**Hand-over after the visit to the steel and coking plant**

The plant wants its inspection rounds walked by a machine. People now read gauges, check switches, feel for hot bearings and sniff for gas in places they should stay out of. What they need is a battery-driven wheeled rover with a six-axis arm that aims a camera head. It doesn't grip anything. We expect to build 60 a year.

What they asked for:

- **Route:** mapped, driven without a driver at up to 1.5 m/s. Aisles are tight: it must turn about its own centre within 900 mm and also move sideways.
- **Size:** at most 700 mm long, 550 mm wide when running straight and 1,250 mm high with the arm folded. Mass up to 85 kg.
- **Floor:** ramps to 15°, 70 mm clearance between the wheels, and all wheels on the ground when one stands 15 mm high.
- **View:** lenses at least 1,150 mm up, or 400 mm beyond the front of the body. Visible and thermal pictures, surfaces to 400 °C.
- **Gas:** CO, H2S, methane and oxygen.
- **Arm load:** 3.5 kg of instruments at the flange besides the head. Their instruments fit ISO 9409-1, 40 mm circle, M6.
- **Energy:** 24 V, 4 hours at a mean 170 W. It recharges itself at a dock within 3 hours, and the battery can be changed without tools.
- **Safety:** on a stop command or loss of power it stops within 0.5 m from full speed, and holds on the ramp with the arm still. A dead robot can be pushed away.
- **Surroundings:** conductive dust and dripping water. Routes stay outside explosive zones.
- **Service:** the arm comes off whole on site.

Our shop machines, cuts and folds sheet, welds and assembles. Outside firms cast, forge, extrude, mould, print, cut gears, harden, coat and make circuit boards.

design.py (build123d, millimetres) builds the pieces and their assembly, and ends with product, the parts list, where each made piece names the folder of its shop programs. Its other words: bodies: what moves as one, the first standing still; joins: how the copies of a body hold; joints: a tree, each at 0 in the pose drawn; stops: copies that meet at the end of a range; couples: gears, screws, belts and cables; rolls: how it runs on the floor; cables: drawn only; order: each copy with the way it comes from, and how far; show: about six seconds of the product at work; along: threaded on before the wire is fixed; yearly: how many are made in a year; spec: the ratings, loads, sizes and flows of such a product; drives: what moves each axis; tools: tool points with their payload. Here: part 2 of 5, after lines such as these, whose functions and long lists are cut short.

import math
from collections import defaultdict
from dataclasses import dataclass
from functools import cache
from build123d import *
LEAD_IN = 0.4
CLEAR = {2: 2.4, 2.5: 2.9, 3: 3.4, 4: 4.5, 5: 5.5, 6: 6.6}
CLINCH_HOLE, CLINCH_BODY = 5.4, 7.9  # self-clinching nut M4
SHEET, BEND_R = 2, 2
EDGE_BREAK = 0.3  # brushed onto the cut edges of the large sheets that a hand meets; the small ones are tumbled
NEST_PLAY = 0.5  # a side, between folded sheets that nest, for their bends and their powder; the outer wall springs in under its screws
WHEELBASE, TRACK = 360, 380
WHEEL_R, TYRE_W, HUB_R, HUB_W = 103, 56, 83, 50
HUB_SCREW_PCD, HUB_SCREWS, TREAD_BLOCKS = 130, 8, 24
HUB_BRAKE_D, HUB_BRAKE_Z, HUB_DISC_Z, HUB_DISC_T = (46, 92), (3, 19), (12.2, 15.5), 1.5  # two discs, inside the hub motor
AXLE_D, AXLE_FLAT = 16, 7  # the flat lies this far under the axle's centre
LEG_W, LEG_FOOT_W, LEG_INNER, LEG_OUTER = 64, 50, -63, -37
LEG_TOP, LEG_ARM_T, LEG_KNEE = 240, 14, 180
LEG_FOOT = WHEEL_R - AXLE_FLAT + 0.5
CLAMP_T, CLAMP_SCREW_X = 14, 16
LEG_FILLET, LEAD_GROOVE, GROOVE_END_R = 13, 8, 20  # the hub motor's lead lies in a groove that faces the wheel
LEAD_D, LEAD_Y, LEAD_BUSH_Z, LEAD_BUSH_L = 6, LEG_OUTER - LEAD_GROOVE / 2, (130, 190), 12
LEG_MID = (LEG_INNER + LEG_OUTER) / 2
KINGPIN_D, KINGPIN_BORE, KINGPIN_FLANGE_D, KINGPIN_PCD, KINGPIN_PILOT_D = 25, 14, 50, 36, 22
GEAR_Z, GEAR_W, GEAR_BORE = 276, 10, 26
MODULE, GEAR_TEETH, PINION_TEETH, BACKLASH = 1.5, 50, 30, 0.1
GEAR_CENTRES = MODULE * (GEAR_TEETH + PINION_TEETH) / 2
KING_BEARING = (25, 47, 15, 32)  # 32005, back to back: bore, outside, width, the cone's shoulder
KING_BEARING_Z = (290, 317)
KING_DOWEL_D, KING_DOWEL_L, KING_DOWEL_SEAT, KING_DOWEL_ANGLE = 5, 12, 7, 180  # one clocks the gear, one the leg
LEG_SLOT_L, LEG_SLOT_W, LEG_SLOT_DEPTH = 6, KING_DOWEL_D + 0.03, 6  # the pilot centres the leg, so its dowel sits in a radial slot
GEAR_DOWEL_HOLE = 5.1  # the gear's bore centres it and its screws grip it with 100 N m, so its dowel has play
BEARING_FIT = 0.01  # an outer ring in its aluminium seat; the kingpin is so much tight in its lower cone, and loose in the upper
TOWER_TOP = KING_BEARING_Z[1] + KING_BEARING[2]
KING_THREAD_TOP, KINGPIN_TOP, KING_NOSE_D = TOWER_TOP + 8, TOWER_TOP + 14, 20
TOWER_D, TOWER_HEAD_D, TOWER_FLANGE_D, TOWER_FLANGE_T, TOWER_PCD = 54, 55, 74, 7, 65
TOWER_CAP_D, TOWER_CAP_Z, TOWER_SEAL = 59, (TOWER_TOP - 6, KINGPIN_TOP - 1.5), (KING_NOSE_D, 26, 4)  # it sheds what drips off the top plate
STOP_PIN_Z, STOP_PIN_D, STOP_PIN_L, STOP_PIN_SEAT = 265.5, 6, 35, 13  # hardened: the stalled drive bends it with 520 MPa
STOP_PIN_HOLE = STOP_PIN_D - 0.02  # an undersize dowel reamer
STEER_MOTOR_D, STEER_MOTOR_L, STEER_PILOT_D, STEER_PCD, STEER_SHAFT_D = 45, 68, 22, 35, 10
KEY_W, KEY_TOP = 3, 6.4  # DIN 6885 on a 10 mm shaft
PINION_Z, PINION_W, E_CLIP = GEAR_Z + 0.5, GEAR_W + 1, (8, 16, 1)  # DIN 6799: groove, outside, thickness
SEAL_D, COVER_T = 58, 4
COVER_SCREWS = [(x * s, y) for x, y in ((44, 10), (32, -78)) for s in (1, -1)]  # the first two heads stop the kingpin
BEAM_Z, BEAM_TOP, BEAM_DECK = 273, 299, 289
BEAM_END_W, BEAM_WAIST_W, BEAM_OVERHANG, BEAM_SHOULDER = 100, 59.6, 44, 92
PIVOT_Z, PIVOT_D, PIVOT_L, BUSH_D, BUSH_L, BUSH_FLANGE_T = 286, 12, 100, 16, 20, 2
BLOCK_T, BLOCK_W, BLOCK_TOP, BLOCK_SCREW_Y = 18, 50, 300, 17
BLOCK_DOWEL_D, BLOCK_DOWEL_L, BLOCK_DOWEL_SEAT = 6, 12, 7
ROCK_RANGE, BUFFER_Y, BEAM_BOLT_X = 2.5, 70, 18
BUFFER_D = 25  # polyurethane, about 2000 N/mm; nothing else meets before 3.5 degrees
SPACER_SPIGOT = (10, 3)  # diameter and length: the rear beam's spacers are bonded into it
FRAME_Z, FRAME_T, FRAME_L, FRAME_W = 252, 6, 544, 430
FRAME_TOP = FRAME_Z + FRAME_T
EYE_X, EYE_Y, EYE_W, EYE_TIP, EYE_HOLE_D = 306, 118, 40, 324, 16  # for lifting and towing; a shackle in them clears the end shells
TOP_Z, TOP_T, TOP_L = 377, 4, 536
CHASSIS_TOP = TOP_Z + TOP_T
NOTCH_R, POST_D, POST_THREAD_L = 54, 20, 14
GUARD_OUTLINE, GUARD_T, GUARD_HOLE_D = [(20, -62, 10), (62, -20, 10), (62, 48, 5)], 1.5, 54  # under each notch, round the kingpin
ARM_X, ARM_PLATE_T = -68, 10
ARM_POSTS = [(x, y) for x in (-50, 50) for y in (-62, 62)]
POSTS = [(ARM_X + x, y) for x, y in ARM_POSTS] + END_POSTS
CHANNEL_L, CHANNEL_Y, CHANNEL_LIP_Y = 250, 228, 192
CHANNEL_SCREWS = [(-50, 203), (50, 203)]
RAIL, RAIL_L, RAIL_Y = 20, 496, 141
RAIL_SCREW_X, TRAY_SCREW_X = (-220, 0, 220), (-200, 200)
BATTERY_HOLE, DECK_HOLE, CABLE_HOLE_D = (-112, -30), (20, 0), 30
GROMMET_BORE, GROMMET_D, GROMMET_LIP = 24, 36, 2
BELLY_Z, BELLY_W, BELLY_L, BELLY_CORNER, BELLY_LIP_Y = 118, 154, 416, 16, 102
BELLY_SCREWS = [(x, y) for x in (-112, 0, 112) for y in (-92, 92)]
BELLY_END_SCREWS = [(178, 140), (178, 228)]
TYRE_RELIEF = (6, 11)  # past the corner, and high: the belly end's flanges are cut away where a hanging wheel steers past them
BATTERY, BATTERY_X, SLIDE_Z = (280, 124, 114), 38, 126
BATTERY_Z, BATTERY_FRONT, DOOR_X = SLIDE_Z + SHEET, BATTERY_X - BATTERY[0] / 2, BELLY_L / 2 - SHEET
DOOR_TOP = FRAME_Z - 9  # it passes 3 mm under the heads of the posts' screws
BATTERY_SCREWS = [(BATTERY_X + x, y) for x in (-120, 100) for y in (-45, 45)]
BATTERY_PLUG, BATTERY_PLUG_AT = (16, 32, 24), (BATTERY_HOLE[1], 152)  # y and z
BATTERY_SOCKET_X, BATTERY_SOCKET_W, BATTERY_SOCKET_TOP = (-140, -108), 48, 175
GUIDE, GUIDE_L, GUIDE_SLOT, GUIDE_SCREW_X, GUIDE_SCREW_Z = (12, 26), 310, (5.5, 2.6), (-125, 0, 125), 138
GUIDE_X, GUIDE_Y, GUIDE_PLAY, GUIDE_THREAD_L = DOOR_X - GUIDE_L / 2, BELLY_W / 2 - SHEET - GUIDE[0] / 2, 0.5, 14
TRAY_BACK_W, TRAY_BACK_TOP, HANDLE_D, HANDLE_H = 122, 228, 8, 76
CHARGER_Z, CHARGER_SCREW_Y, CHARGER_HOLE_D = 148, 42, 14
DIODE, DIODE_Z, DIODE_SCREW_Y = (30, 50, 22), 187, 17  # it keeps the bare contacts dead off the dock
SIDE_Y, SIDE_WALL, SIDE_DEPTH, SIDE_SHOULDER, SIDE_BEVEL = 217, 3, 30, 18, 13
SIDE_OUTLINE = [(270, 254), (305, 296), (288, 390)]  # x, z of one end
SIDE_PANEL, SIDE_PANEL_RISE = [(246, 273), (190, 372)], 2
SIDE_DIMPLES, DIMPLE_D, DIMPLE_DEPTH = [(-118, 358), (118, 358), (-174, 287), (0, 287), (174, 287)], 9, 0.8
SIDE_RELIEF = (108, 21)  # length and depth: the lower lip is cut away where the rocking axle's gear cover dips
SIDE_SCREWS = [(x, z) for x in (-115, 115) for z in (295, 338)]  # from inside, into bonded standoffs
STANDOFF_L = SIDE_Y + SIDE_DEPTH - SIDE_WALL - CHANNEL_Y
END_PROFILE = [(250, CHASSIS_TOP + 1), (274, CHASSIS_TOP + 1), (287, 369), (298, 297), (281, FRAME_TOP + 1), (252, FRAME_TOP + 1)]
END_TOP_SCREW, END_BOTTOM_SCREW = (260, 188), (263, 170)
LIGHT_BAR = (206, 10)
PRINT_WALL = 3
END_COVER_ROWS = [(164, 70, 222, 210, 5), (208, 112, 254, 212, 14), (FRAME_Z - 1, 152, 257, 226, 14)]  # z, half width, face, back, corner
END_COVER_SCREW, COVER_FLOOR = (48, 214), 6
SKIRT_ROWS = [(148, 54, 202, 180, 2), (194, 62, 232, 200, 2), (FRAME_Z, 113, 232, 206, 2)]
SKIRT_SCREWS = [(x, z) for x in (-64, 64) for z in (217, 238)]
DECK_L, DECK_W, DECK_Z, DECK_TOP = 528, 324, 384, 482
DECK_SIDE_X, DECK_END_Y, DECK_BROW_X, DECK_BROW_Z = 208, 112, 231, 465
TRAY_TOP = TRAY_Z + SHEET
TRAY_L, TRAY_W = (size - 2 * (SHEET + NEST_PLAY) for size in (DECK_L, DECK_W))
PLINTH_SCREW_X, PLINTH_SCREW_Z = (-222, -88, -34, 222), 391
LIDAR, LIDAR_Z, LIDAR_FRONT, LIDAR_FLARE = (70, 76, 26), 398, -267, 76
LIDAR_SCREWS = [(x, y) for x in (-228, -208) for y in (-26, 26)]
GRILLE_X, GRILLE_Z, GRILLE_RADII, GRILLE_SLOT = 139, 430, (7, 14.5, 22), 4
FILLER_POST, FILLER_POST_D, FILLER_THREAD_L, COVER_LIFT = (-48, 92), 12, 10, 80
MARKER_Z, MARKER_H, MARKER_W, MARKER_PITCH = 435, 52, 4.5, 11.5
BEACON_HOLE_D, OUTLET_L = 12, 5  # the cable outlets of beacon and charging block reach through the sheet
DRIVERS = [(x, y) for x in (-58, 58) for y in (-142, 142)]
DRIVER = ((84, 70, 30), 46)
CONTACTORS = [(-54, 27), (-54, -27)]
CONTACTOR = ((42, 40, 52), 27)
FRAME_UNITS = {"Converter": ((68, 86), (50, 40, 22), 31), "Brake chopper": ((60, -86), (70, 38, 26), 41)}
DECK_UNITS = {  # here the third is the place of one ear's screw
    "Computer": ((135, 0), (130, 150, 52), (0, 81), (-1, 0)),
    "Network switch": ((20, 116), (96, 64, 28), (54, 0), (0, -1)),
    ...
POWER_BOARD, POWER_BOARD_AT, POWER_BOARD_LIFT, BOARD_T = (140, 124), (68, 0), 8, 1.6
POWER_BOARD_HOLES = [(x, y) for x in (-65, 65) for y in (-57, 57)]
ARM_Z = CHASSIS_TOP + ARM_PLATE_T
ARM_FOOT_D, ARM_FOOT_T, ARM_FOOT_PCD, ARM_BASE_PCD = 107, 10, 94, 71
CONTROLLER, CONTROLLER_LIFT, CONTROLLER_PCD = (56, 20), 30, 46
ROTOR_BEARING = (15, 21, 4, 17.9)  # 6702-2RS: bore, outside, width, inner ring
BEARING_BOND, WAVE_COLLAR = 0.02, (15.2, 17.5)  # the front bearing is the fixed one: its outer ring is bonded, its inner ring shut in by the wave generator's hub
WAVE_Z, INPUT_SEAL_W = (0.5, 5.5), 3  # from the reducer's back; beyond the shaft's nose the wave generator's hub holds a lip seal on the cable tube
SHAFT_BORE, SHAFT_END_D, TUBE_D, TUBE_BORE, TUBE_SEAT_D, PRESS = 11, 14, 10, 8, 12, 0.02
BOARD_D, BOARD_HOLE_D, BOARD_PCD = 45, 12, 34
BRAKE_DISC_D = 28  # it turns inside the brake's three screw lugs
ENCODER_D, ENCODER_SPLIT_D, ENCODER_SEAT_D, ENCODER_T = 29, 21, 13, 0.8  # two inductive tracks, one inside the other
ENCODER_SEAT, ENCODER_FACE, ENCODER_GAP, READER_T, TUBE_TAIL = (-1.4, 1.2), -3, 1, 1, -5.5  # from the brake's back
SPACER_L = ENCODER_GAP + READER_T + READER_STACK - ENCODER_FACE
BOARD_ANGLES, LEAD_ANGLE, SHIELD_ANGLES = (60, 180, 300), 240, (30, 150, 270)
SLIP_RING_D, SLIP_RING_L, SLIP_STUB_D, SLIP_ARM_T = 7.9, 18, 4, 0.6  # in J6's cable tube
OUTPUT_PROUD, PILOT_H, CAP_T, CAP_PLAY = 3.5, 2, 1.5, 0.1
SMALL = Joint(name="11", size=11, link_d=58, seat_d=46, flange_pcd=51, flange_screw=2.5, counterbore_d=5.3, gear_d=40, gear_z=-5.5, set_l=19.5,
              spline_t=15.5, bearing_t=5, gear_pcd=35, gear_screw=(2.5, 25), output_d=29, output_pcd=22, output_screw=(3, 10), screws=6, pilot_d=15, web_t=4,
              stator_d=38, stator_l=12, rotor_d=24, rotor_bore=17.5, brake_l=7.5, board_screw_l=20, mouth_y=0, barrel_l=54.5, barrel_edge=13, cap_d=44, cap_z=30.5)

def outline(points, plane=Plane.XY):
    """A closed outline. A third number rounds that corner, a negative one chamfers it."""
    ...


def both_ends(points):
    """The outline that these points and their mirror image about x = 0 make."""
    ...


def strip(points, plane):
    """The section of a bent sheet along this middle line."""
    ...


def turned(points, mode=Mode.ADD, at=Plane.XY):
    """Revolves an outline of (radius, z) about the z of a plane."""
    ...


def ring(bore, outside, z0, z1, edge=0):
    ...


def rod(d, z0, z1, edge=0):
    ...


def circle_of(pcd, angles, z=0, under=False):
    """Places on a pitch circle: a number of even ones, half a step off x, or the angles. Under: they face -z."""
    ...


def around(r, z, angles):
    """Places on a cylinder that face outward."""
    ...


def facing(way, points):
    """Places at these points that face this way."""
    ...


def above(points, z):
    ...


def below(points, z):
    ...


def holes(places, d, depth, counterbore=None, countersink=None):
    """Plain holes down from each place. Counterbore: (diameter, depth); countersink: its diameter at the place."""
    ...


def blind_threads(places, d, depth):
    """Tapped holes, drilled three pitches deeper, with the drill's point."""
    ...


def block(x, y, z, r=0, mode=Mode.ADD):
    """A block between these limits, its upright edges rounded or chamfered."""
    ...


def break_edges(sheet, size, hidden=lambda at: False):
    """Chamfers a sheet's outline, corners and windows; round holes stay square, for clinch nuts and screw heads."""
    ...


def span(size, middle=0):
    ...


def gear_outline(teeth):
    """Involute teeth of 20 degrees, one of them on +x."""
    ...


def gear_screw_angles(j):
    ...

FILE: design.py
def make_joint_driver_board():
    with BuildPart() as part:
        turned(ring(BOARD_HOLE_D, BOARD_D, 0, BOARD_T))
        holes(circle_of(BOARD_PCD, [-a for a in BOARD_ANGLES], BOARD_T), 2.2, BOARD_T)
    return part.part


# The joints' bought parts
def revolved(*outlines):
    with BuildPart() as part:
        for points in outlines:
            turned(points)
    return part.part


def make_circular_spline(j):
    cup, top = 0.35 * j.gear_d, j.gear_z + j.spline_t
    with BuildPart() as part:
        turned([(cup + 0.05, j.gear_z), (j.gear_d / 2, j.gear_z, -0.3), (j.gear_d / 2, top), (cup + 0.7, top), (cup + 0.7, j.gear_z + 5), (cup + 0.05, j.gear_z + 5)])
        holes(circle_of(j.gear_pcd, gear_screw_angles(j), top), CLEAR[j.gear_screw[0]], j.spline_t)
    return part.part


def make_flexspline(j):
    cup, top, boss = 0.35 * j.gear_d, j.gear_z + j.spline_t + 2, j.gear_z + j.set_l
    return revolved([(cup - 0.5, j.gear_z + 0.5), (cup, j.gear_z + 0.5), (cup, top - 0.6, 0.8), (9, top - 0.6), (9, boss), (6.2, boss), (6.2, top - 1.6),
                     (9, top - 1.6), (9.5, top - 1.1), (cup - 0.5, top - 1.1, 0.3)])


def make_wave_generator(j):
    r, bore, (low, high) = 0.35 * j.gear_d - 0.55, SHAFT_END_D / 2, (j.gear_z + z for z in WAVE_Z)
    (inner, outer), ring_z = (size / 2 for size in WAVE_COLLAR), j.stator_z + ROTOR_BEARING[2]
    collar = [(inner, low), (inner, ring_z), (outer, ring_z), (outer, low)]
    return revolved([(bore, low), *collar, (r - 4, low), (r - 4, low + 1), (r - 1, low + 1), (r - 1, low), (r, low), (r, high), (r - 1, high), (r - 1, high - 1),
                     (r - 4, high - 1), (r - 4, high), (bore + 2, high), (bore + 2, high + INPUT_SEAL_W), (bore, high + INPUT_SEAL_W, -0.3)])


def roller_row(j, gap):
    r, z = j.output_d / 2 + gap, j.output_z - OUTPUT_PROUD - 1.5
    return [(r, z - 1.2), (r + 1.2, z), (r, z + 1.2)]


def make_output_bearing_outer(j):
    r, z, top = j.output_d / 2 + 0.1, j.gear_z + j.spline_t, j.output_z - OUTPUT_PROUD
    with BuildPart() as part:
        turned([(r, top), (j.gear_d / 2, top, -0.3), (j.gear_d / 2, z), (r, z), *roller_row(j, 0.1)])
        holes(circle_of(j.gear_pcd, gear_screw_angles(j), top), CLEAR[j.gear_screw[0]], j.bearing_t)
    return part.part


def make_output_bearing_inner(j):
    r, z = j.output_d / 2, j.gear_z + j.spline_t + 2
    with BuildPart() as part:
        turned([(TUBE_SEAT_D / 2, z), (r, z), *roller_row(j, 0), (r, j.output_z, -0.3), (TUBE_SEAT_D / 2, j.output_z, -0.3)])
        turned(rod(18, z - 1, j.gear_z + j.set_l), Mode.SUBTRACT)  # for the flexspline's boss
        holes(circle_of(j.output_pcd, j.screws, j.output_z), j.output_screw[0], j.output_z - z)
    return part.part


def make_stator(j):
    bore, r, top, end = j.rotor_d / 2 + 0.4, j.stator_d / 2 - 0.02, j.stator_z, j.stator_z - j.stator_l
    return revolved([(bore + 1, end, -0.5), (r - 0.5, end), (r - 0.5, end + 1.5), (r, end + 1.5), (r, top, -0.3), (bore + 1, top, -0.5), (bore + 1, top - 1.5),
                     (bore, top - 1.5), (bore, end + 1.5), (bore + 1, end + 1.5)])


def make_rotor(j):
    return revolved(ring(j.rotor_bore, j.rotor_d, j.stator_z - j.stator_l + 1.5, j.stator_z - 1.5, 0.3))


def make_brake_body(j):
    r, z = j.brake_d / 2, j.brake_z
    with BuildPart() as part:
        turned([(8.2, z), (r, z), (r, j.encoder_z, -0.3), (8.2, j.encoder_z), (8.2, z - 2.7), (15.3, z - 2.7), (15.3, z - 0.8), (8.2, z - 0.8)])
        with Locations(circle_of(BOARD_PCD, BOARD_ANGLES, z - j.brake_l / 2)):
            Cylinder(2.6, j.brake_l)
        holes(circle_of(BOARD_PCD, BOARD_ANGLES, z), CLEAR[2], j.brake_l)
    return part.part


def make_brake_disc():
    r, rim = SHAFT_END_D / 2, BRAKE_DISC_D / 2
    return revolved([(r, -0.5), (8, -0.5), (8, -1), (rim, -1), (rim, -2.5), (8, -2.5), (8, -6), (r, -6)])


def make_motor_encoder_ring():
    (back, stop), bore, inner, r = ENCODER_SEAT, ENCODER_SEAT_D / 2, ENCODER_SPLIT_D / 2 + 0.5, ENCODER_D / 2
    return revolved([(bore, stop), (8, stop), (8, back + ENCODER_T), (r, back + ENCODER_T), (r, ENCODER_FACE), (inner, ENCODER_FACE), (inner, back), (bore, back)])


def make_output_encoder_ring():
    """Bonded flush with the cable tube's end."""
    bore, r, top = TUBE_D / 2 + 0.02, ENCODER_SPLIT_D / 2 - 0.5, ENCODER_FACE + ENCODER_T
    return revolved([(bore, top), (r, top), (r, ENCODER_FACE), (6.2, ENCODER_FACE), (6.2, TUBE_TAIL), (bore, TUBE_TAIL)])


def make_encoder_reader():
    """Its three posts space the driver board, into which it plugs."""
    face = ENCODER_FACE - ENCODER_GAP
    with BuildPart() as part:
        turned(ring(14, ENCODER_D + 2, face - READER_T, face))
        with Locations(circle_of(BOARD_PCD, BOARD_ANGLES, face - READER_T / 2)):
            Cylinder(2.8, READER_T)
        with Locations(circle_of(BOARD_PCD, BOARD_ANGLES, -SPACER_L / 2)):
            Cylinder(2, SPACER_L)
        holes(circle_of(BOARD_PCD, BOARD_ANGLES), 2.2, SPACER_L)
    return part.part


def make_slip_ring_case():
    r, stub = SLIP_RING_D / 2, SLIP_STUB_D / 2 + 0.03
    return revolved([(stub, 0), (r, 0), (r, SLIP_RING_L, -0.5), (0, SLIP_RING_L), (0, SLIP_RING_L - 3), (stub, SLIP_RING_L - 3)])


def make_slip_ring_rotor():
    """Its torque arm lies under the head of a board screw."""
    back = -SPACER_L - BOARD_T - TUBE_TAIL
    with BuildPart() as part:
        turned(rod(SLIP_STUB_D, back - SLIP_ARM_T, SLIP_RING_L - 3.1))
        block((-BOARD_PCD / 2 - 2.2, 2.2), span(4.4), (back - SLIP_ARM_T, back), 2)
        holes([Pos(-BOARD_PCD / 2, 0, back)], 2.2, SLIP_ARM_T)
    return part.part


def make_bearing_ring(sizes, outer):
    bore, outside, width, inner = sizes
    r = inner / 2 + 0.05 * outer
    raceway = [(r, 0.3 * width), (r - 0.1 * width, width / 2), (r, 0.7 * width)]
    if outer:
        return revolved([(r, width), (outside / 2, width, -0.3), (outside / 2, 0, -0.3), (r, 0), *raceway])
    return revolved([(r, width), (bore / 2, width, -0.2), (bore / 2, 0, -0.2), (r, 0), *raceway])


def make_o_ring(bore):
    with BuildPart() as part:
        Torus(bore / 2 + 0.5, 0.5)
    return part.part


def make_lead_sleeve():
    with BuildPart() as part:
        with BuildSketch():
            SlotOverall(14.4, 3.3)
            SlotOverall(13.6, 2.5, mode=Mode.SUBTRACT)
        extrude(amount=5, both=True)
    return part.part


def make_hub_bush():
    j, r = SMALL, SMALL.pilot_d / 2 + 0.125
    return revolved([(5.5, j.output_z + PILOT_H), (r, j.output_z + PILOT_H, -0.3), (r, j.web_z), (8.1, j.web_z), (8.1, j.web_z + 0.8), (5.5, j.web_z + 0.8, 0.6)])


def make_arm_controller():
    with BuildPart() as part:
        turned(ring(16, CONTROLLER[0], 0, CONTROLLER[1], 0.5))
        holes(circle_of(CONTROLLER_PCD, BOARD_ANGLES, CONTROLLER[1]), CLEAR[3], CONTROLLER[1], counterbore=(6.5, CONTROLLER[1] - 3))
    return part.part


# Wheel corners
AXLE = Plane((0, 0, WHEEL_R), x_dir=(1, 0, 0), z_dir=(0, 1, 0))
PINION_AT = (0, -GEAR_CENTRES)


def make_hub_motor_stator():
    """Axle and wound core; z points outboard, and the axle's flat faces +y."""
    r = AXLE_D / 2
    with BuildPart() as part:
        turned([(0, LEG_INNER), (r - 0.02, LEG_INNER, -0.5), (r - 0.02, LEG_OUTER), (10, LEG_OUTER), (10, -8), (20, -8), (20, -3), (48, -3), (48, -16, 3),
                (68, -16, 3), (68, 16, 3), (48, 16, 3), (48, 3), (20, 3), (20, 8), (10, 8), (10, 24, -0.5), (0, 24)])
        block(span(20), (AXLE_FLAT, 10), (LEG_INNER, LEG_OUTER), mode=Mode.SUBTRACT)
    return part.part


def make_hub_motor_rotor():
    """The outer cover is dished, with its screws in the slope."""
    w = HUB_W / 2
    with BuildPart() as part:
        turned([(0, w + 7), (21, w + 7, 3), (23, w + 3), (54, w + 3, 10), (73, w - 1), (75, w + 2), (HUB_R, w + 2, 1.5), (HUB_R, -w - 2, 1.5), (75, -w - 2),
                (73, -w), (58, -w), (56, -w - 1), (22, -w - 1), (20, -w - 4, 1), (10.05, -w - 4), (10.05, -12), (21, -12), (21, -20), (69, -20), (69, 20),
                (21, 20), (21, 12), (10.05, 12), (10.05, 25), (0, 25)])
        holes(circle_of(HUB_SCREW_PCD, HUB_SCREWS, w + 2), 3, 5.5, counterbore=(7.5, 3.5))
        holes(circle_of(HUB_SCREW_PCD, HUB_SCREWS, -w, under=True), 3, 3.5, counterbore=(7.5, 1.5))
    return part.part


def make_hub_brake():
    """Magnet, springs and pressure plates, on the stator's web."""
    (bore, r), (low, high) = (size / 2 for size in HUB_BRAKE_D), HUB_BRAKE_Z
    with BuildPart() as part:
        turned([(r, low), (r, high, -0.5), (bore, high), (bore, 10), (20, 10), (20, low)])
        for z in HUB_DISC_Z:
            turned(rod(2 * r - 5, z - 0.15, z + HUB_DISC_T + 0.15), Mode.SUBTRACT)
    return part.part


def make_hub_brake_disc():
    """Splined to the rotor's hub; the splines aren't drawn"""
    return revolved(ring(42, HUB_BRAKE_D[1] - 6, 0, HUB_DISC_T))


def make_tyre():
    w = TYRE_W / 2
    with BuildPart() as part:
        turned([(HUB_R, 3 - w), (HUB_R + 3, -w, 2), (WHEEL_R - 2, -w, 14), (WHEEL_R, -7, 30), (WHEEL_R, 7, 30), (WHEEL_R - 2, w, 14), (HUB_R + 3, w, 2), (HUB_R, w - 3)])
        for side in (1, -1):
            with Locations([at * Pos(0, 0, 13 * side) * Rot(30 * side, 0, 0) for at in circle_of(2 * WHEEL_R, TREAD_BLOCKS)]):
                Box(4, 1.5, 19, mode=Mode.SUBTRACT)
    return part.part


LEG_PROFILE = [(LEG_INNER, LEG_FOOT), (LEG_OUTER, LEG_FOOT), (LEG_OUTER, LEG_TOP - LEG_ARM_T, LEG_FILLET), (32, LEG_TOP - LEG_ARM_T), (32, LEG_TOP),
               (-38, LEG_TOP, 8), (LEG_INNER, LEG_KNEE, 30)]
CLAMP_SCREWS = [(-CLAMP_SCREW_X, LEG_MID), (CLAMP_SCREW_X, LEG_MID)]


def lead_groove():
    y, z = LEG_OUTER - LEAD_GROOVE, LEG_TOP - LEG_ARM_T + LEAD_GROOVE
    end, foot = GROOVE_END_R - 10, WHEEL_R - GROOVE_END_R
    return outline([(y, foot, GROOVE_END_R), (end, foot), (end, z, GROOVE_END_R), (y, z, LEG_FILLET + LEAD_GROOVE)], Plane.YZ)


def make_leg():
    with BuildPart() as part:
        extrude(outline(LEG_PROFILE, Plane.YZ), LEG_W / 2, both=True)
        with BuildSketch(Plane.XZ):
            with Locations((0, WHEEL_R - 10)):
                SlotCenterToCenter(20, AXLE_D, rotation=90)
        extrude(amount=-LEG_INNER, mode=Mode.SUBTRACT)
        extrude(lead_groove(), LEAD_GROOVE / 2, both=True, mode=Mode.SUBTRACT)
        holes([Pos(0, 0, LEG_TOP)], KINGPIN_BORE, LEG_ARM_T, counterbore=(KINGPIN_PILOT_D, 3))
        holes(circle_of(KINGPIN_PCD, 4, LEG_TOP), CLEAR[6], LEG_ARM_T)
        with BuildSketch(*circle_of(KINGPIN_PCD, [KING_DOWEL_ANGLE], LEG_TOP)):
            SlotOverall(LEG_SLOT_L, LEG_SLOT_W)
        extrude(amount=-LEG_SLOT_DEPTH, mode=Mode.SUBTRACT)
        blind_threads(below(CLAMP_SCREWS, LEG_FOOT), 6, 15)
    return part.part


def make_leg_bush():
    with BuildPart() as part:
        block(span(LEAD_GROOVE - 0.1), span(LEAD_GROOVE), (0, LEAD_BUSH_L), 1)
        holes([Pos(0, 0, LEAD_BUSH_L)], LEAD_D, LEAD_BUSH_L)
    return part.part


def make_axle_clamp():
    top = WHEEL_R - AXLE_FLAT
    with BuildPart() as part:
        block(span(LEG_FOOT_W), (LEG_INNER, LEG_OUTER), (top - CLAMP_T, top), 4)
        holes(below(CLAMP_SCREWS, top - CLAMP_T), CLEAR[6], CLAMP_T, counterbore=(11, 6.5))
    return part.part


KING_DOWELS = circle_of(KINGPIN_PCD, [KING_DOWEL_ANGLE], GEAR_Z) + circle_of(KINGPIN_PCD, [KING_DOWEL_ANGLE], LEG_TOP, under=True)


def make_kingpin():
    bore, r, seat, pilot, flange = KINGPIN_BORE / 2, KINGPIN_D / 2, GEAR_BORE / 2 - 0.01, KINGPIN_PILOT_D / 2 - 0.015, KINGPIN_FLANGE_D / 2
    top, bottom, tight, loose, step = KINGPIN_TOP, LEG_TOP - 2.5, r + BEARING_FIT / 2, r - BEARING_FIT / 2, KING_BEARING_Z[0] + KING_BEARING[2] + 1
    with BuildPart() as part:
        turned([(bore, bottom, -1), (pilot, bottom, -LEAD_IN), (pilot, LEG_TOP), (flange, LEG_TOP, -1), (flange, GEAR_Z, -LEAD_IN), (seat, GEAR_Z),
                (seat, KING_BEARING_Z[0] - 2), (tight, KING_BEARING_Z[0] - 1), (tight, step), (loose, step + 1), (loose, TOWER_TOP - 1.5),
                (12, TOWER_TOP - 1), (10.8, TOWER_TOP - 1), (10.8, TOWER_TOP + 2), (12, TOWER_TOP + 2, -0.5), (12, KING_THREAD_TOP, -0.8),
                (KING_NOSE_D / 2, KING_THREAD_TOP), (KING_NOSE_D / 2, top, -0.8), (bore, top, -1)])
        holes(circle_of(KINGPIN_PCD, 4, GEAR_Z), CLEAR[6], GEAR_Z - LEG_TOP)
        holes(around(flange, STOP_PIN_Z, [-90]), STOP_PIN_HOLE, STOP_PIN_SEAT)
        holes(KING_DOWELS, KING_DOWEL_D - PRESS, KING_DOWEL_SEAT)
    return part.part


def make_steering_gear():
    with BuildPart() as part:
        extrude(Plane.XY.offset(GEAR_Z) * gear_outline(GEAR_TEETH), GEAR_W)
        turned(rod(KING_BEARING[3] - 0.5, GEAR_Z + GEAR_W, KING_BEARING_Z[0]))
        holes([Pos(0, 0, GEAR_Z) * Rot(180, 0, 0)], GEAR_BORE, KING_BEARING_Z[0] - GEAR_Z, countersink=GEAR_BORE + 1)
        holes(circle_of(KINGPIN_PCD, 4, GEAR_Z, under=True), 6, GEAR_W + 4)
        holes(circle_of(KINGPIN_PCD, [KING_DOWEL_ANGLE], GEAR_Z, under=True), GEAR_DOWEL_HOLE, GEAR_W + 4)
    return part.part


def make_steering_pinion():
    with BuildPart() as part:
        extrude(Plane.XY.offset(PINION_Z) * gear_outline(PINION_TEETH), PINION_W)
        holes([Pos(0, 0, PINION_Z + PINION_W)], STEER_SHAFT_D, PINION_W, countersink=STEER_SHAFT_D + 2 * LEAD_IN)
        block((0, KEY_TOP), span(KEY_W), (GEAR_Z - 1, BEAM_DECK), mode=Mode.SUBTRACT)
    return part.part


def make_bearing_tower():
    seat, r, flange, width = (KING_BEARING[1] - BEARING_FIT) / 2, TOWER_D / 2, TOWER_FLANGE_D / 2, KING_BEARING[2]
    low, high = KING_BEARING_Z
    with BuildPart() as part:
        turned([(seat, low, -LEAD_IN), (r - 0.015, low, -LEAD_IN), (r - 0.015, BEAM_TOP), (flange, BEAM_TOP, -0.3), (flange, BEAM_TOP + TOWER_FLANGE_T, -0.5),
                (TOWER_HEAD_D / 2, BEAM_TOP + TOWER_FLANGE_T), (TOWER_HEAD_D / 2, TOWER_TOP, -0.5), (seat, TOWER_TOP, -LEAD_IN), (seat, high), (seat - 3, high),
                (seat - 3, low + width), (seat, low + width)])
        holes(circle_of(TOWER_PCD, 4, BEAM_TOP + TOWER_FLANGE_T), CLEAR[5], TOWER_FLANGE_T)
    return part.part


def make_tower_cap():
    """Bedded in sealant on the tower's rim, over bearing and locknut; its seal runs on the kingpin's nose."""
    r, seat, room, (_, bore, width), (low, high) = TOWER_CAP_D / 2, TOWER_HEAD_D / 2 + 0.04, TOWER_HEAD_D / 2 - 2.5, TOWER_SEAL, TOWER_CAP_Z
    with BuildPart() as part:
        turned([(seat, low, -LEAD_IN), (r, low, -0.3), (r, high - 2, -0.5), (bore / 2 + 3, high), (bore / 2, high, -LEAD_IN), (bore / 2, high - width),
                (room, high - width), (room, TOWER_TOP), (seat, TOWER_TOP)])
    return part.part


def beam_end(inner):
    """The plan of a beam's end, round its kingpin."""
    return both_ends([(inner, -BEAM_SHOULDER), (BEAM_END_W / 2, -50, 20), (BEAM_END_W / 2, 22, 10), (26, BEAM_OVERHANG, 10)])


def make_gear_cover():
    with BuildPart() as part:
        extrude(outline(beam_end(38), Plane.XY.offset(BEAM_Z - COVER_T)), COVER_T)
        holes([Pos(0, 0, BEAM_Z)], SEAL_D, COVER_T)
        holes(above(COVER_SCREWS, BEAM_Z), CLEAR[4], COVER_T)
    return part.part


def gear_pocket():
    with BuildSketch() as plan:
        Circle(MODULE * GEAR_TEETH / 2 + 3)
        with Locations(PINION_AT):
            Circle(MODULE * PINION_TEETH / 2 + 3.5)
    return plan.sketch


BEAM_ENDS = [Pos(0, TRACK / 2), Rot(0, 0, 180) * Pos(0, TRACK / 2)]
BEAM_BOLTS = [(x, y) for x in (-BEAM_BOLT_X, BEAM_BOLT_X) for y in (-BUFFER_Y, BUFFER_Y)]


def make_axle_beam():
    end = [(x, y + TRACK / 2, *r) for x, y, *r in beam_end(38)]
    half = [(BEAM_WAIST_W / 2, 76, 20), *end, (-BEAM_WAIST_W / 2, 76, 20)]
    with BuildPart() as part:
        extrude(outline(half + [(-x, -y, *r) for x, y, *r in half], Plane.XY.offset(BEAM_Z)), BEAM_TOP - BEAM_Z)
        for at in BEAM_ENDS:
            extrude(at * Pos(0, 0, BEAM_Z) * gear_pocket(), BEAM_DECK - BEAM_Z, mode=Mode.SUBTRACT)
            holes([at * Pos(0, 0, BEAM_TOP)], TOWER_D, BEAM_TOP - BEAM_DECK)
            holes([at * p for p in circle_of(TOWER_PCD, 4, BEAM_TOP)], 5, BEAM_TOP - BEAM_DECK)
            motor = at * Pos(*PINION_AT)
            holes([motor * Pos(0, 0, BEAM_TOP)], STEER_PILOT_D, BEAM_TOP - BEAM_DECK)
            holes([motor * p for p in circle_of(STEER_PCD, 4, BEAM_DECK, under=True)], CLEAR[4], BEAM_TOP - BEAM_DECK, counterbore=(8, 4))
            blind_threads([at * p for p in below(COVER_SCREWS, BEAM_Z)], 4, 10)
        holes(below(BEAM_BOLTS, BEAM_Z), CLEAR[6], BEAM_TOP - BEAM_Z, counterbore=(SPACER_SPIGOT[0], SPACER_SPIGOT[1] + 0.5))
        holes(facing((1, 0, 0), [(BEAM_WAIST_W / 2, 0, PIVOT_Z)]), BUSH_D, BEAM_WAIST_W)
    return part.part


def make_pivot_block():
    with BuildPart() as part:
        extrude(outline(both_ends([(BLOCK_W / 2, FRAME_TOP), (BLOCK_W / 2, BLOCK_TOP, -12)]), Plane.YZ), BLOCK_T / 2, both=True)
        for s in (1, -1):
            holes(facing((s, 0, 0), [(s * BLOCK_T / 2, 0, PIVOT_Z)]), PIVOT_D, BLOCK_T, countersink=PIVOT_D + 2 * LEAD_IN)
        holes(below([(0, 0)], FRAME_TOP), BLOCK_DOWEL_D, BLOCK_DOWEL_SEAT + 1)
        blind_threads(below([(0, -BLOCK_SCREW_Y), (0, BLOCK_SCREW_Y)], FRAME_TOP), 6, 13)
    return part.part


def make_steering_motor():
    """Case of the gearmotor, on z = 0."""
    with BuildPart() as part:
        turned([(6.05, -2), (STEER_PILOT_D / 2 - 0.02, -2, -0.3), (STEER_PILOT_D / 2 - 0.02, 0), (STEER_MOTOR_D / 2, 0, -0.3), (STEER_MOTOR_D / 2, 34),
                (STEER_MOTOR_D / 2 - 1, 35), (STEER_MOTOR_D / 2 - 1, STEER_MOTOR_L, 2), (0, STEER_MOTOR_L), (0, 15), (6.05, 15)])
        holes(circle_of(STEER_PCD, 4, under=True), 4, 8)
    return part.part


def make_steering_motor_shaft():
    r, groove, z = STEER_SHAFT_D / 2 - 0.01, E_CLIP[0] / 2, PINION_Z - BEAM_TOP
    with BuildPart() as part:
        turned([(0, z - 3), (r, z - 3, -0.3), (r, z - 1.05), (groove, z - 1.05), (groove, z), (r, z), (r, z + PINION_W), (6, z + PINION_W), (6, 15), (0, 15)])
        block((0, KEY_TOP - 0.2), span(KEY_W), (z + 1, z + PINION_W - 1))
    return part.part


def make_e_clip():
    with BuildPart() as part:
        turned(ring(*E_CLIP[:2], 0, E_CLIP[2]))
        extrude(outline([(0, -3.2), (9, -3.6), (9, 3.6), (0, 3.2)]), E_CLIP[2], mode=Mode.SUBTRACT)
    return part.part


def make_locknut():
    with BuildPart() as part:
        turned([(12, 0, -0.5), (15.5, 0), (18, 1.5), (18, 7, -0.5), (12, 7, -0.5)])
        with PolarLocations(18, 4):
            Box(4, 5, 16, mode=Mode.SUBTRACT)
    return part.part

def make_pivot_bolt():
    with BuildPart() as part:
        turned([(0, 8), (9, 8, -0.6), (9, 0), (PIVOT_D / 2 - 0.02, 0), (PIVOT_D / 2 - 0.02, -PIVOT_L, -0.4), (5, -PIVOT_L), (5, -PIVOT_L - 16, -0.8), (0, -PIVOT_L - 16)])
        hex_socket(6, 8, 4)
    return part.part


def make_pivot_bush():
    bore, r = PIVOT_D / 2 + 0.01, BUSH_D / 2
    return revolved([(bore, -BUSH_L), (r, -BUSH_L, -0.5), (r, 0), (r + 3, 0), (r + 3, BUSH_FLANGE_T), (bore, BUSH_FLANGE_T, -0.3)])


def make_lip_seal(bore, outside, width):
    """Its back is on z = 0; a dust lip isn't drawn"""
    section = [(0.25, 0), (1, 0), (1, 0.9), (0.93, 1), (0.7, 1), (0.7, 0.3), (0.4, 0.3), (0.25, 0.75), (0, 0.75), (0, 0.6)]
    return revolved([((bore + u * (outside - bore)) / 2, v * width) for u, v in section])


def make_cable_bush(hole_d, length):
    r = hole_d / 2 + 0.1
    return revolved([(5, -length), (r, -length, -0.6), (r, 0), (9, 0), (9, 2, 0.6), (5, 2, 1.2)])


def make_grommet(thickness):
    bore, seat, r = GROMMET_BORE / 2, CABLE_HOLE_D / 2, GROMMET_D / 2
    low, high = -GROMMET_LIP, thickness + GROMMET_LIP
    return revolved([(bore, low, 1.5), (r, low, 1), (r, 0), (seat, 0), (seat, thickness), (r, thickness), (r, high, 1), (bore, high, 1.5)])


def make_beam_spacer():
    bore, spigot, h = CLEAR[6] / 2, SPACER_SPIGOT[0] / 2 - 0.05, BEAM_Z - FRAME_TOP
    return revolved([(bore, 0, -0.3), (8, 0, -0.3), (8, h, -0.3), (spigot, h), (spigot, h + SPACER_SPIGOT[1], -LEAD_IN), (bore, h + SPACER_SPIGOT[1], -0.3)])


def make_splash_guard():
    with BuildPart() as part:
        extrude(outline(both_ends(GUARD_OUTLINE)), GUARD_T)
        holes([Pos(0, 0, GUARD_T)], GUARD_HOLE_D, GUARD_T)
    return part.part


BUFFER_H = round(BEAM_Z - FRAME_TOP - (BUFFER_Y + BUFFER_D / 2) * math.tan(math.radians(ROCK_RANGE)), 1)


def make_rocker_buffer():
    return revolved([(0, -FRAME_T), (3, -FRAME_T, -0.5), (3, 0), (BUFFER_D / 2, 0), (BUFFER_D / 2, BUFFER_H), (0, BUFFER_H)])


# Frame and belly
def quartered(x, y):
    return [(x * a, y * b) for a in (-1, 1) for b in (-1, 1)]


BLOCK_X = (PIVOT_L - BLOCK_T) / 2
BLOCK_SCREWS = [(x - WHEELBASE / 2, y) for x, y in quartered(BLOCK_X, BLOCK_SCREW_Y)]
BLOCKS = [(x - WHEELBASE / 2, 0) for x in (-BLOCK_X, BLOCK_X)]
BUFFERS = [(-WHEELBASE / 2, -BUFFER_Y), (-WHEELBASE / 2, BUFFER_Y)]
REAR_BOLTS = [(WHEELBASE / 2 + x, y) for x, y in BEAM_BOLTS]
UNITS = [*((p, *DRIVER) for p in DRIVERS), *((p, *CONTACTOR) for p in CONTACTORS), *FRAME_UNITS.values()]
UNIT_SCREWS = [(x + s * half, y) for (x, y), _, half in UNITS for s in (-1, 1)]
POWER_BOARD_SCREWS = [(POWER_BOARD_AT[0] + x, POWER_BOARD_AT[1] + y) for x, y in POWER_BOARD_HOLES]


def make_frame_plate(edge=EDGE_BREAK):
    with BuildPart() as part:
        end, (low, high) = FRAME_L / 2, span(EYE_W, EYE_Y)
        half = [(end, low, 8), (EYE_TIP, low, 18), (EYE_TIP, high, 18), (end, high, 8), (end, FRAME_W / 2, 6)]
        extrude(outline(both_ends([(a, -b, r) for a, b, r in reversed(half)] + half), Plane.XY.offset(FRAME_Z)), FRAME_T)
        for x, y in quartered(WHEELBASE / 2, TRACK / 2):
            block(span(2 * NOTCH_R, x), span(2 * NOTCH_R + 60, y + math.copysign(30, y)), (FRAME_Z, FRAME_TOP), NOTCH_R - 4, Mode.SUBTRACT)
        holes(above([BATTERY_HOLE], FRAME_TOP), CABLE_HOLE_D, FRAME_T)
        holes(above(POSTS + BLOCK_SCREWS, FRAME_TOP), CLEAR[6], FRAME_T)
        holes(above(BLOCKS, FRAME_TOP), BLOCK_DOWEL_D, FRAME_T)
        holes(above(quartered(EYE_X, EYE_Y), FRAME_TOP), EYE_HOLE_D, FRAME_T)
        holes(above(quartered(*CHANNEL_SCREWS[1]) + quartered(*END_BOTTOM_SCREW), FRAME_TOP), CLEAR[4] + 0.5, FRAME_T)
        for d, points in ((6, BUFFERS + REAR_BOLTS), (5, BELLY_SCREWS), (4, UNIT_SCREWS), (3, POWER_BOARD_SCREWS)):
            holes(above(points, FRAME_TOP), d, FRAME_T)
        break_edges(part, edge)
    return part.part


ARM_BOLTS = [(p.position.X, p.position.Y) for p in circle_of(ARM_FOOT_PCD, range(0, 360, 60))]
RAIL_SCREWS = [(x, y) for x in RAIL_SCREW_X for y in (-RAIL_Y, RAIL_Y)]


def make_top_plate():
    with BuildPart() as part:
        block(span(TOP_L), span(FRAME_W), (TOP_Z, CHASSIS_TOP), 6)
        holes(above([DECK_HOLE], CHASSIS_TOP), CABLE_HOLE_D, TOP_T)
        holes(above(POSTS + RAIL_SCREWS + [(ARM_X + x, y) for x, y in ARM_BOLTS], CHASSIS_TOP), CLEAR[6], TOP_T)
        holes(above(quartered(*CHANNEL_SCREWS[1]) + LIDAR_SCREWS, CHASSIS_TOP), CLEAR[4] + 0.5, TOP_T)
        holes(above(quartered(*END_TOP_SCREW), CHASSIS_TOP), 4, TOP_T)
    return part.part


def make_post():
    with BuildPart() as part:
        turned(rod(POST_D, FRAME_TOP, TOP_Z, 0.5))
        blind_threads([Pos(0, 0, TOP_Z), *below([(0, 0)], FRAME_TOP)], 6, POST_THREAD_L)
    return part.part


RAIL_SECTION = both_ends([(RAIL / 2, 0, 0.5), (RAIL / 2, RAIL, 2.5), (3, RAIL), (3, RAIL - 1.8), (5.5, RAIL - 1.8), (5.5, RAIL - 6.8)])  # slot 6


def make_deck_rail():
    with BuildPart() as part:
        extrude(outline(RAIL_SECTION, Plane.YZ), RAIL_L / 2, both=True)
        blind_threads(below([(x, 0) for x in RAIL_SCREW_X], 0), 6, 8)
    return part.part


def make_side_channel():
    """The one on the far side."""
    low, high, web = FRAME_TOP + SHEET / 2, TOP_Z - SHEET / 2, CHANNEL_Y - SHEET / 2
    with BuildPart() as part:
        extrude(strip([(CHANNEL_LIP_Y, low), (web, low), (web, high), (CHANNEL_LIP_Y, high)], Plane.YZ), CHANNEL_L / 2, both=True)
        holes(above(CHANNEL_SCREWS, TOP_Z), CLINCH_HOLE, TOP_Z - FRAME_TOP)
        holes(facing((0, 1, 0), [(x, CHANNEL_Y, z) for x, z in SIDE_SCREWS]), CLEAR[5], SHEET)
    return part.part


SKIRT_INSIDE = SKIRT_ROWS[-1][2] - PRINT_WALL


def make_skirt_bracket():
    web, top = SKIRT_INSIDE - SHEET / 2, FRAME_Z - SHEET / 2
    with BuildPart() as part:
        extrude(strip([(CHANNEL_LIP_Y, top), (web, top), (web, 210)], Plane.YZ), 70, both=True)
        holes(above(CHANNEL_SCREWS, FRAME_Z), CLEAR[4] + 0.5, SHEET)
        holes(facing((0, 1, 0), [(x, SKIRT_INSIDE, z) for x, z in SKIRT_SCREWS]), CLINCH_HOLE, SHEET)
    return part.part


BELLY_NUTS = [(-x, z) for x, z in BELLY_END_SCREWS]
SOCKET_SCREWS = [(sum(BATTERY_SOCKET_X) / 2, BATTERY_PLUG_AT[0] + y) for y in (-16, 16)]


def make_belly(edge=EDGE_BREAK):
    wall, floor, lip, x = (BELLY_W - SHEET) / 2, BELLY_Z + SHEET / 2, FRAME_Z - SHEET / 2, BELLY_L / 2 - BELLY_CORNER - 3
    with BuildPart() as part:
        extrude(strip(both_ends([(BELLY_LIP_Y, lip), (wall, lip), (wall, floor)]), Plane.YZ.offset(-x)), x + DOOR_X)
        block((0.5 - DOOR_X, 0), span(BELLY_W - 10), (BELLY_Z, BELLY_Z + SHEET), 3 - BELLY_CORNER)
        holes(above(BELLY_SCREWS, FRAME_Z), CLEAR[5] + 0.5, SHEET)
        holes(above([(x, y) for x, y in UNIT_SCREWS if wall < abs(y) < BELLY_LIP_Y], FRAME_Z), CLEAR[5], SHEET)  # room for screw tips
        holes(below(SOCKET_SCREWS, BELLY_Z), CLEAR[5], SHEET)
        holes(facing((0, 1, 0), [(x, BELLY_W / 2, z) for x, z in BELLY_NUTS]), CLINCH_HOLE, BELLY_W)
        holes(facing((0, 1, 0), [(GUIDE_X + x, BELLY_W / 2, GUIDE_SCREW_Z) for x in GUIDE_SCREW_X]), CLEAR[4] + 0.5, BELLY_W)
        break_edges(part, edge)
    return part.part


def door_places(x, *rows):
    """Pairs of places that face the rear; each row is their y and z."""
    return facing((1, 0, 0), [(x, y * s, z) for y, z in rows for s in (1, -1)])


def make_belly_end():
    """Drawn at the rear, and turned round to close the front."""
    x, y = (BELLY_L - SHEET) / 2, (BELLY_W + SHEET) / 2 + NEST_PLAY
    plan = [(168, -y), (x - BELLY_CORNER, -y), (x, BELLY_CORNER - y), (x, y - BELLY_CORNER), (x - BELLY_CORNER, y), (168, y)]
    with BuildPart() as part:
        extrude(strip(plan, Plane.XY.offset(BELLY_Z)), FRAME_Z - 6 - BELLY_Z)
        for s in (-1, 1):
            with BuildSketch(Plane((x - BELLY_CORNER, s * y, BELLY_Z), x_dir=(1, -s, 0))):
                with Locations((TYRE_RELIEF[0], 0)):
                    Rectangle(40, 40, align=(Align.MAX, Align.CENTER))
            extrude(amount=TYRE_RELIEF[1], mode=Mode.SUBTRACT)
        holes(facing((0, 1, 0), [(x, y + 1, z) for x, z in BELLY_END_SCREWS]), CLEAR[4] + 0.5, 2 * y + 2)
        holes(door_places(BELLY_L / 2, END_COVER_SCREW), CLINCH_HOLE, SHEET)
    return part.part


def door_holes(x, charger_d):
    """What passes both the door and the tray's back."""
    holes(door_places(x, END_COVER_SCREW, (DIODE_SCREW_Y, DIODE_Z)), CLEAR[4], SHEET)
    holes(door_places(x, (CHARGER_SCREW_Y, CHARGER_Z)), charger_d, SHEET)
    holes(facing((1, 0, 0), [(x, 0, CHARGER_Z)]), CHARGER_HOLE_D, SHEET)


THUMB_SCREWS = door_places(BELLY_L / 2, (GUIDE_Y, GUIDE_SCREW_Z))


def make_battery_door():
    y = BELLY_W / 2 + SHEET
    with BuildPart() as part:
        extrude(outline(both_ends([(y, BELLY_Z, 3), (y, DOOR_TOP, 3)]), Plane.YZ.offset(DOOR_X)), SHEET)
        door_holes(BELLY_L / 2, CLEAR[4])
        holes(THUMB_SCREWS, CLEAR[5] + 0.5, SHEET)
    return part.part


def make_battery_tray():
    floor, back, width = SLIDE_Z + SHEET / 2, DOOR_X - SHEET / 2, 2 * (GUIDE_Y - GUIDE[0] / 2 + GUIDE_SLOT[0] - GUIDE_PLAY)
    with BuildPart() as part:
        extrude(strip([(BATTERY_FRONT, floor), (back, floor), (back, TRAY_BACK_TOP)], Plane.XZ), TRAY_BACK_W / 2, both=True)
        block((BATTERY_FRONT, DOOR_X - 10), span(width), (SLIDE_Z, BATTERY_Z), -6)
        holes(below(BATTERY_SCREWS, SLIDE_Z), CLEAR[5], SHEET)
        door_holes(DOOR_X, CLINCH_HOLE)
    return part.part


def guide_section():
    """The slot faces -y, and the outer foot clears the belly's bend."""
    y, low, (depth, height) = GUIDE[0] / 2, BELLY_Z + SHEET, GUIDE_SLOT
    slot = [(-y, SLIDE_Z + height), (depth - y, SLIDE_Z + height), (depth - y, SLIDE_Z), (-y, SLIDE_Z)]
    return outline([(-y, low), (y, low, -2.5), (y, low + GUIDE[1]), (-y, low + GUIDE[1]), *slot])


GUIDE_HOLES = facing((0, 1, 0), [(x, GUIDE[0] / 2, GUIDE_SCREW_Z) for x in GUIDE_SCREW_X])
GUIDE_ENDS = [facing((s, 0, 0), [(s * GUIDE_L / 2, 0, GUIDE_SCREW_Z)])[0] for s in (1, -1)]


def make_battery_guide():
    with BuildPart() as part:
        extrude(Plane.YZ * guide_section(), GUIDE_L / 2, both=True)
        holes(GUIDE_HOLES, 4, GUIDE[0])
        blind_threads(GUIDE_ENDS, 5, GUIDE_THREAD_L)
    return part.part


def battery_plug(play=0, mode=Mode.ADD):
    y, z = BATTERY_PLUG_AT
    block((BATTERY_FRONT - BATTERY_PLUG[0] - play, BATTERY_FRONT), span(BATTERY_PLUG[1] + 2 * play, y), span(BATTERY_PLUG[2] + 2 * play, z), mode=mode)


def make_battery():
    with BuildPart() as part:
        battery_plug()
        chamfer(part.faces().sort_by(Axis.X)[0].edges(), 2)
        block(span(BATTERY[0], BATTERY_X), span(BATTERY[1]), (BATTERY_Z, BATTERY_Z + BATTERY[2]), 5)
        holes(below(BATTERY_SCREWS, BATTERY_Z), 5, 10)
    return part.part


def make_battery_socket():
    """Its contacts float 1 mm in this housing."""
    with BuildPart() as part:
        block(BATTERY_SOCKET_X, span(BATTERY_SOCKET_W, BATTERY_PLUG_AT[0]), (BELLY_Z + SHEET, BATTERY_SOCKET_TOP), 3)
        battery_plug(1, Mode.SUBTRACT)
        holes(below(SOCKET_SCREWS, BELLY_Z + SHEET), 5, 12)
    return part.part


HANDLE_FEET = below([(0, -END_COVER_SCREW[0]), (0, END_COVER_SCREW[0])], 0)


def make_battery_handle():
    y = END_COVER_SCREW[0]
    with BuildPart() as part:
        with BuildLine():
            FilletPolyline((0, -y, 0), (0, -y, HANDLE_H), (0, y, HANDLE_H), (0, y, 0), radius=12)
        with BuildSketch(Plane((0, -y, 0))):
            Circle(HANDLE_D / 2)
        sweep()
        holes(HANDLE_FEET, 4, 12)
    return part.part


def make_thumb_screw():
    return revolved([(0, -12), (2.5, -12, -0.5), (2.5, 0), (5, 0), (5, 7.5, 1.5), (10, 7.5, -0.4), (10, 11.5, -0.4), (0, 11.5)])


CONTACTS = [(0, -19), (0, 19)]


def make_charging_block():
    with BuildPart() as part:
        block(span(26), span(100), (0, 10), 4)
        turned(rod(CHARGER_HOLE_D - 0.6, -OUTLET_L, 1, 0.5))
        holes(above([(0, -CHARGER_SCREW_Y), (0, CHARGER_SCREW_Y)], 10), CLEAR[4], 10, counterbore=(8.5, 4))
        add([at * make_charging_contact() for at in above(CONTACTS, 9)], mode=Mode.SUBTRACT)
    return part.part


DIODE_SCREWS = [(0, -DIODE_SCREW_Y), (0, DIODE_SCREW_Y)]


def make_charging_diode():
    with BuildPart() as part:
        block(span(DIODE[0]), span(DIODE[1]), (-DIODE[2], 0), 2)
        holes(above(DIODE_SCREWS, 0), 4, 8)
    return part.part


def make_charging_contact():
    with BuildPart() as part:
        block(span(16), span(26), (0, 2), 2)
    return part.part


# Shells
def inset(points, by):
    """A convex outline that runs anticlockwise, moved in all round."""
    line = [Vector(*p) for p in points]
    ways = [(b - a).normalized() for a, b in zip(line, [*line[1:], line[0]])]
    moved = [p + Vector(-u.Y - v.Y, u.X + v.X) * (by / (1 + u.dot(v))) for p, u, v in zip(line, [ways[-1], *ways], ways)]
    return [(p.X, p.Y) for p in moved]


def side_body(wall=0, foot=0):
    """The side shell's body, or the room in it: x along the robot, y up, z outboard from its rim."""
    rim, face, draft = both_ends(SIDE_OUTLINE), SIDE_DEPTH - SIDE_PANEL_RISE, math.tan(math.radians(3))
    levels = [(-foot, wall - foot * draft), (SIDE_SHOULDER - 0.4 * wall, wall + (SIDE_SHOULDER - 0.4 * wall) * draft), (face - wall, SIDE_BEVEL - 2 + 0.4 * wall)]
    panel = both_ends(SIDE_PANEL)
    with BuildPart() as body:
        loft([outline(inset(rim, by), Plane.XY.offset(z)) for z, by in levels], ruled=True)
        fillet([e for e in body.edges() if e.bounding_box().max.Z > 1], 7 - wall)
        loft([outline([(*p, 16 - by) for p in inset(panel, by)], Plane.XY.offset(z - wall))
              for z, by in ((face - 0.5, 0.1 * wall - 2), (SIDE_DEPTH, 0.1 * wall + 8))], ruled=True)
        r = DIMPLE_D / 2 + 0.2 * wall
        holes(above(SIDE_DIMPLES, SIDE_DEPTH - wall), 2 * (r - DIMPLE_DEPTH), DIMPLE_DEPTH + 0.01, countersink=2 * r)
    return body.part


def side_relief(x):
    """In side view: x along the robot, y up."""
    x0, x1 = span(SIDE_RELIEF[0], x)
    return [(x0, FRAME_Z - 10), (x1, FRAME_Z - 10), (x1, BEAM_Z), (x0, BEAM_Z)]


def make_side_shell():
    with BuildPart() as part:
        add(side_body())
        add(side_body(SIDE_WALL, 1), mode=Mode.SUBTRACT)
        for x in span(WHEELBASE):
            extrude(outline(side_relief(x)), SIDE_RELIEF[1], mode=Mode.SUBTRACT)
    return part.part


def make_shell_standoff():
    return revolved([(0, 0), (11, 0), (11, 1.2), (4, 1.2), (4, STANDOFF_L), (2, STANDOFF_L), (2, 4), (0, 4)])


def light_bar_plane():
    """On the inside of the rear shell's lower bevel; z points out."""
    a, b = (Vector(x, 0, z) for x, z in END_PROFILE[3:5])
    out = (b - a).cross(Vector(0, 1, 0)).normalized()
    return Plane(a + (b - a) * 0.45 - out * (SHEET / 2), x_dir=(0, 1, 0), z_dir=out)


def make_end_shell(edge=EDGE_BREAK):
    """The rear one."""
    with BuildPart() as part:
        extrude(strip(END_PROFILE, Plane.XZ), FRAME_W / 2 + 1, both=True)
        holes(above(quartered(*END_TOP_SCREW)[2:], CHASSIS_TOP + SHEET), CLEAR[4] + 0.5, SHEET)
        holes(below(quartered(*END_BOTTOM_SCREW)[2:], FRAME_TOP), CLINCH_HOLE, SHEET)
        with BuildSketch(light_bar_plane()):
            RectangleRounded(*LIGHT_BAR, 2)
        extrude(amount=SHEET, mode=Mode.SUBTRACT)
        break_edges(part, edge)
    return part.part


def make_light_bar():
    with BuildPart() as part:
        block(span(LIGHT_BAR[0] + 12), span(LIGHT_BAR[1] + 10), (-6, 0), 2)
        block(span(LIGHT_BAR[0] - 0.6), span(LIGHT_BAR[1] - 0.6), (0, SHEET + 0.5), 2)
    return part.part


def under_cover(rows):
    """A faceted cover that faces +y, open at its top and back."""
    def level(z, half, face, back, corner):
        return outline(both_ends([(half, back), (half, face, -corner)]), Plane.XY.offset(z))

    (z, half, face, back, corner), knee, top = rows
    room = [(z + PRINT_WALL, half - 2, face - 1.5, back - 9, corner), (knee[0] + 1, knee[1] - 3.5, knee[2] - PRINT_WALL, knee[3] - 9, knee[4] - 1),
            (top[0] + 1, top[1] - 3.5, top[2] - PRINT_WALL, top[3] - 9, top[4] - 1)]
    with BuildPart() as cover:
        loft([level(*row) for row in rows], ruled=True)
        loft([level(*row) for row in room], ruled=True, mode=Mode.SUBTRACT)
    return cover.part


def make_end_cover():
    y, z = END_COVER_SCREW
    with BuildPart() as part:
        add(under_cover(END_COVER_ROWS))
        for x in (-y, y):
            turned(rod(15, BELLY_L / 2, END_COVER_ROWS[1][2] - 1), at=Plane((x, 0, z), z_dir=(0, 1, 0)))
        holes(facing((0, 1, 0), [(x, BELLY_L / 2 + 56, z) for x in (-y, y)]), CLEAR[4] + 0.3, 56, counterbore=(9, 56 - COVER_FLOOR))
    return part.part


def make_side_skirt():
    with BuildPart() as part:
        add(under_cover(SKIRT_ROWS))
        holes(facing((0, 1, 0), [(x, SKIRT_INSIDE + PRINT_WALL, z) for x, z in SKIRT_SCREWS]), CLEAR[5], PRINT_WALL + 1)
    return part.part


# Deck
DECK_SCREWS = [(x + s * u, y + s * v) for (x, y), _, (u, v), _ in DECK_UNITS.values() for s in (-1, 1)]
TRAY_SCREWS = [(x, y) for x in TRAY_SCREW_X for y in (-RAIL_Y, RAIL_Y)]
LIDAR_OPENING = both_ends([(LIDAR_FLARE + 4, DECK_Z - 1), (LIDAR[1] / 2 + 2, LIDAR_Z + 1), (LIDAR[1] / 2 + 2, LIDAR_Z + LIDAR[2] + 1, 4)])


def make_arm_plate():
    with BuildPart() as part:
        block(span(124), span(148), (CHASSIS_TOP, ARM_Z), 10)
        holes(above(ARM_POSTS, ARM_Z), CLEAR[6], ARM_PLATE_T)
        holes(above(ARM_BOLTS, ARM_Z), 6, ARM_PLATE_T)
    return part.part


def make_deck_tray():
    x, y, top, relief = (TRAY_L - SHEET) / 2, (TRAY_W - SHEET) / 2, TRAY_TOP - SHEET / 2, SHEET / 2 + BEND_R
    with BuildPart() as part:
        extrude(strip(both_ends([(y, DECK_Z), (y, top)]), Plane.YZ), x - relief - 0.5, both=True)
        extrude(strip(both_ends([(x, DECK_Z), (x, top)]), Plane.XZ), y - relief - 0.5, both=True)
        block((-DECK_L / 2, -x + 14), span(2 * LIDAR_FLARE + 6), (DECK_Z, TRAY_TOP), mode=Mode.SUBTRACT)
        block((-DECK_L / 2, LIDAR_FRONT + LIDAR[0] + 14), span(LIDAR[1] + 12), (DECK_Z, TRAY_TOP), 4, Mode.SUBTRACT)
        holes([Pos(ARM_X, 0, TRAY_TOP)], ARM_FOOT_D + 5, SHEET)
        holes(above([DECK_HOLE], TRAY_TOP), CABLE_HOLE_D, SHEET)
        holes(above(DECK_SCREWS, TRAY_TOP), CLINCH_HOLE, SHEET)
        holes(above([FILLER_POST], TRAY_TOP), CLEAR[4], SHEET)
        holes(above(TRAY_SCREWS, TRAY_TOP), CLEAR[5] + 0.5, SHEET)
        holes(facing((0, 1, 0), [(x, TRAY_W / 2, PLINTH_SCREW_Z) for x in PLINTH_SCREW_X]), CLINCH_HOLE, TRAY_W)
    return part.part


def corner_plane(sx, sy):
    """The outside of a cut corner of the deck: the origin is under its middle, y is up and z points out."""
    a, b = Vector(sx * DECK_SIDE_X, sy * DECK_W / 2), Vector(sx * DECK_L / 2, sy * DECK_END_Y)
    out = Vector(sx * abs(b.Y - a.Y), sy * abs(b.X - a.X)).normalized()
    return Plane((a + b) / 2, x_dir=Vector(0, 0, 1).cross(out), z_dir=out), (b - a).length


def grille(plane):
    with BuildSketch(plane) as slots:
        for r in GRILLE_RADII:
            arc = 90 - math.degrees((GRILLE_SLOT + 2.5) / r)
            with PolarLocations(0, 4, 45 * (r == GRILLE_RADII[1])):
                add(SlotArc(Edge.make_circle(r, start_angle=0, end_angle=arc), GRILLE_SLOT, mode=Mode.PRIVATE))
    return slots.sketch


def marker_places():
    return [corner_plane(-1, sy)[0].location * Pos(sy * 3, MARKER_Z, -SHEET) for sy in (-1, 1)]


def deck_plan():
    return both_ends([(DECK_SIDE_X, -DECK_W / 2), (DECK_L / 2, -DECK_END_Y), (DECK_L / 2, DECK_END_Y), (DECK_SIDE_X, DECK_W / 2)])
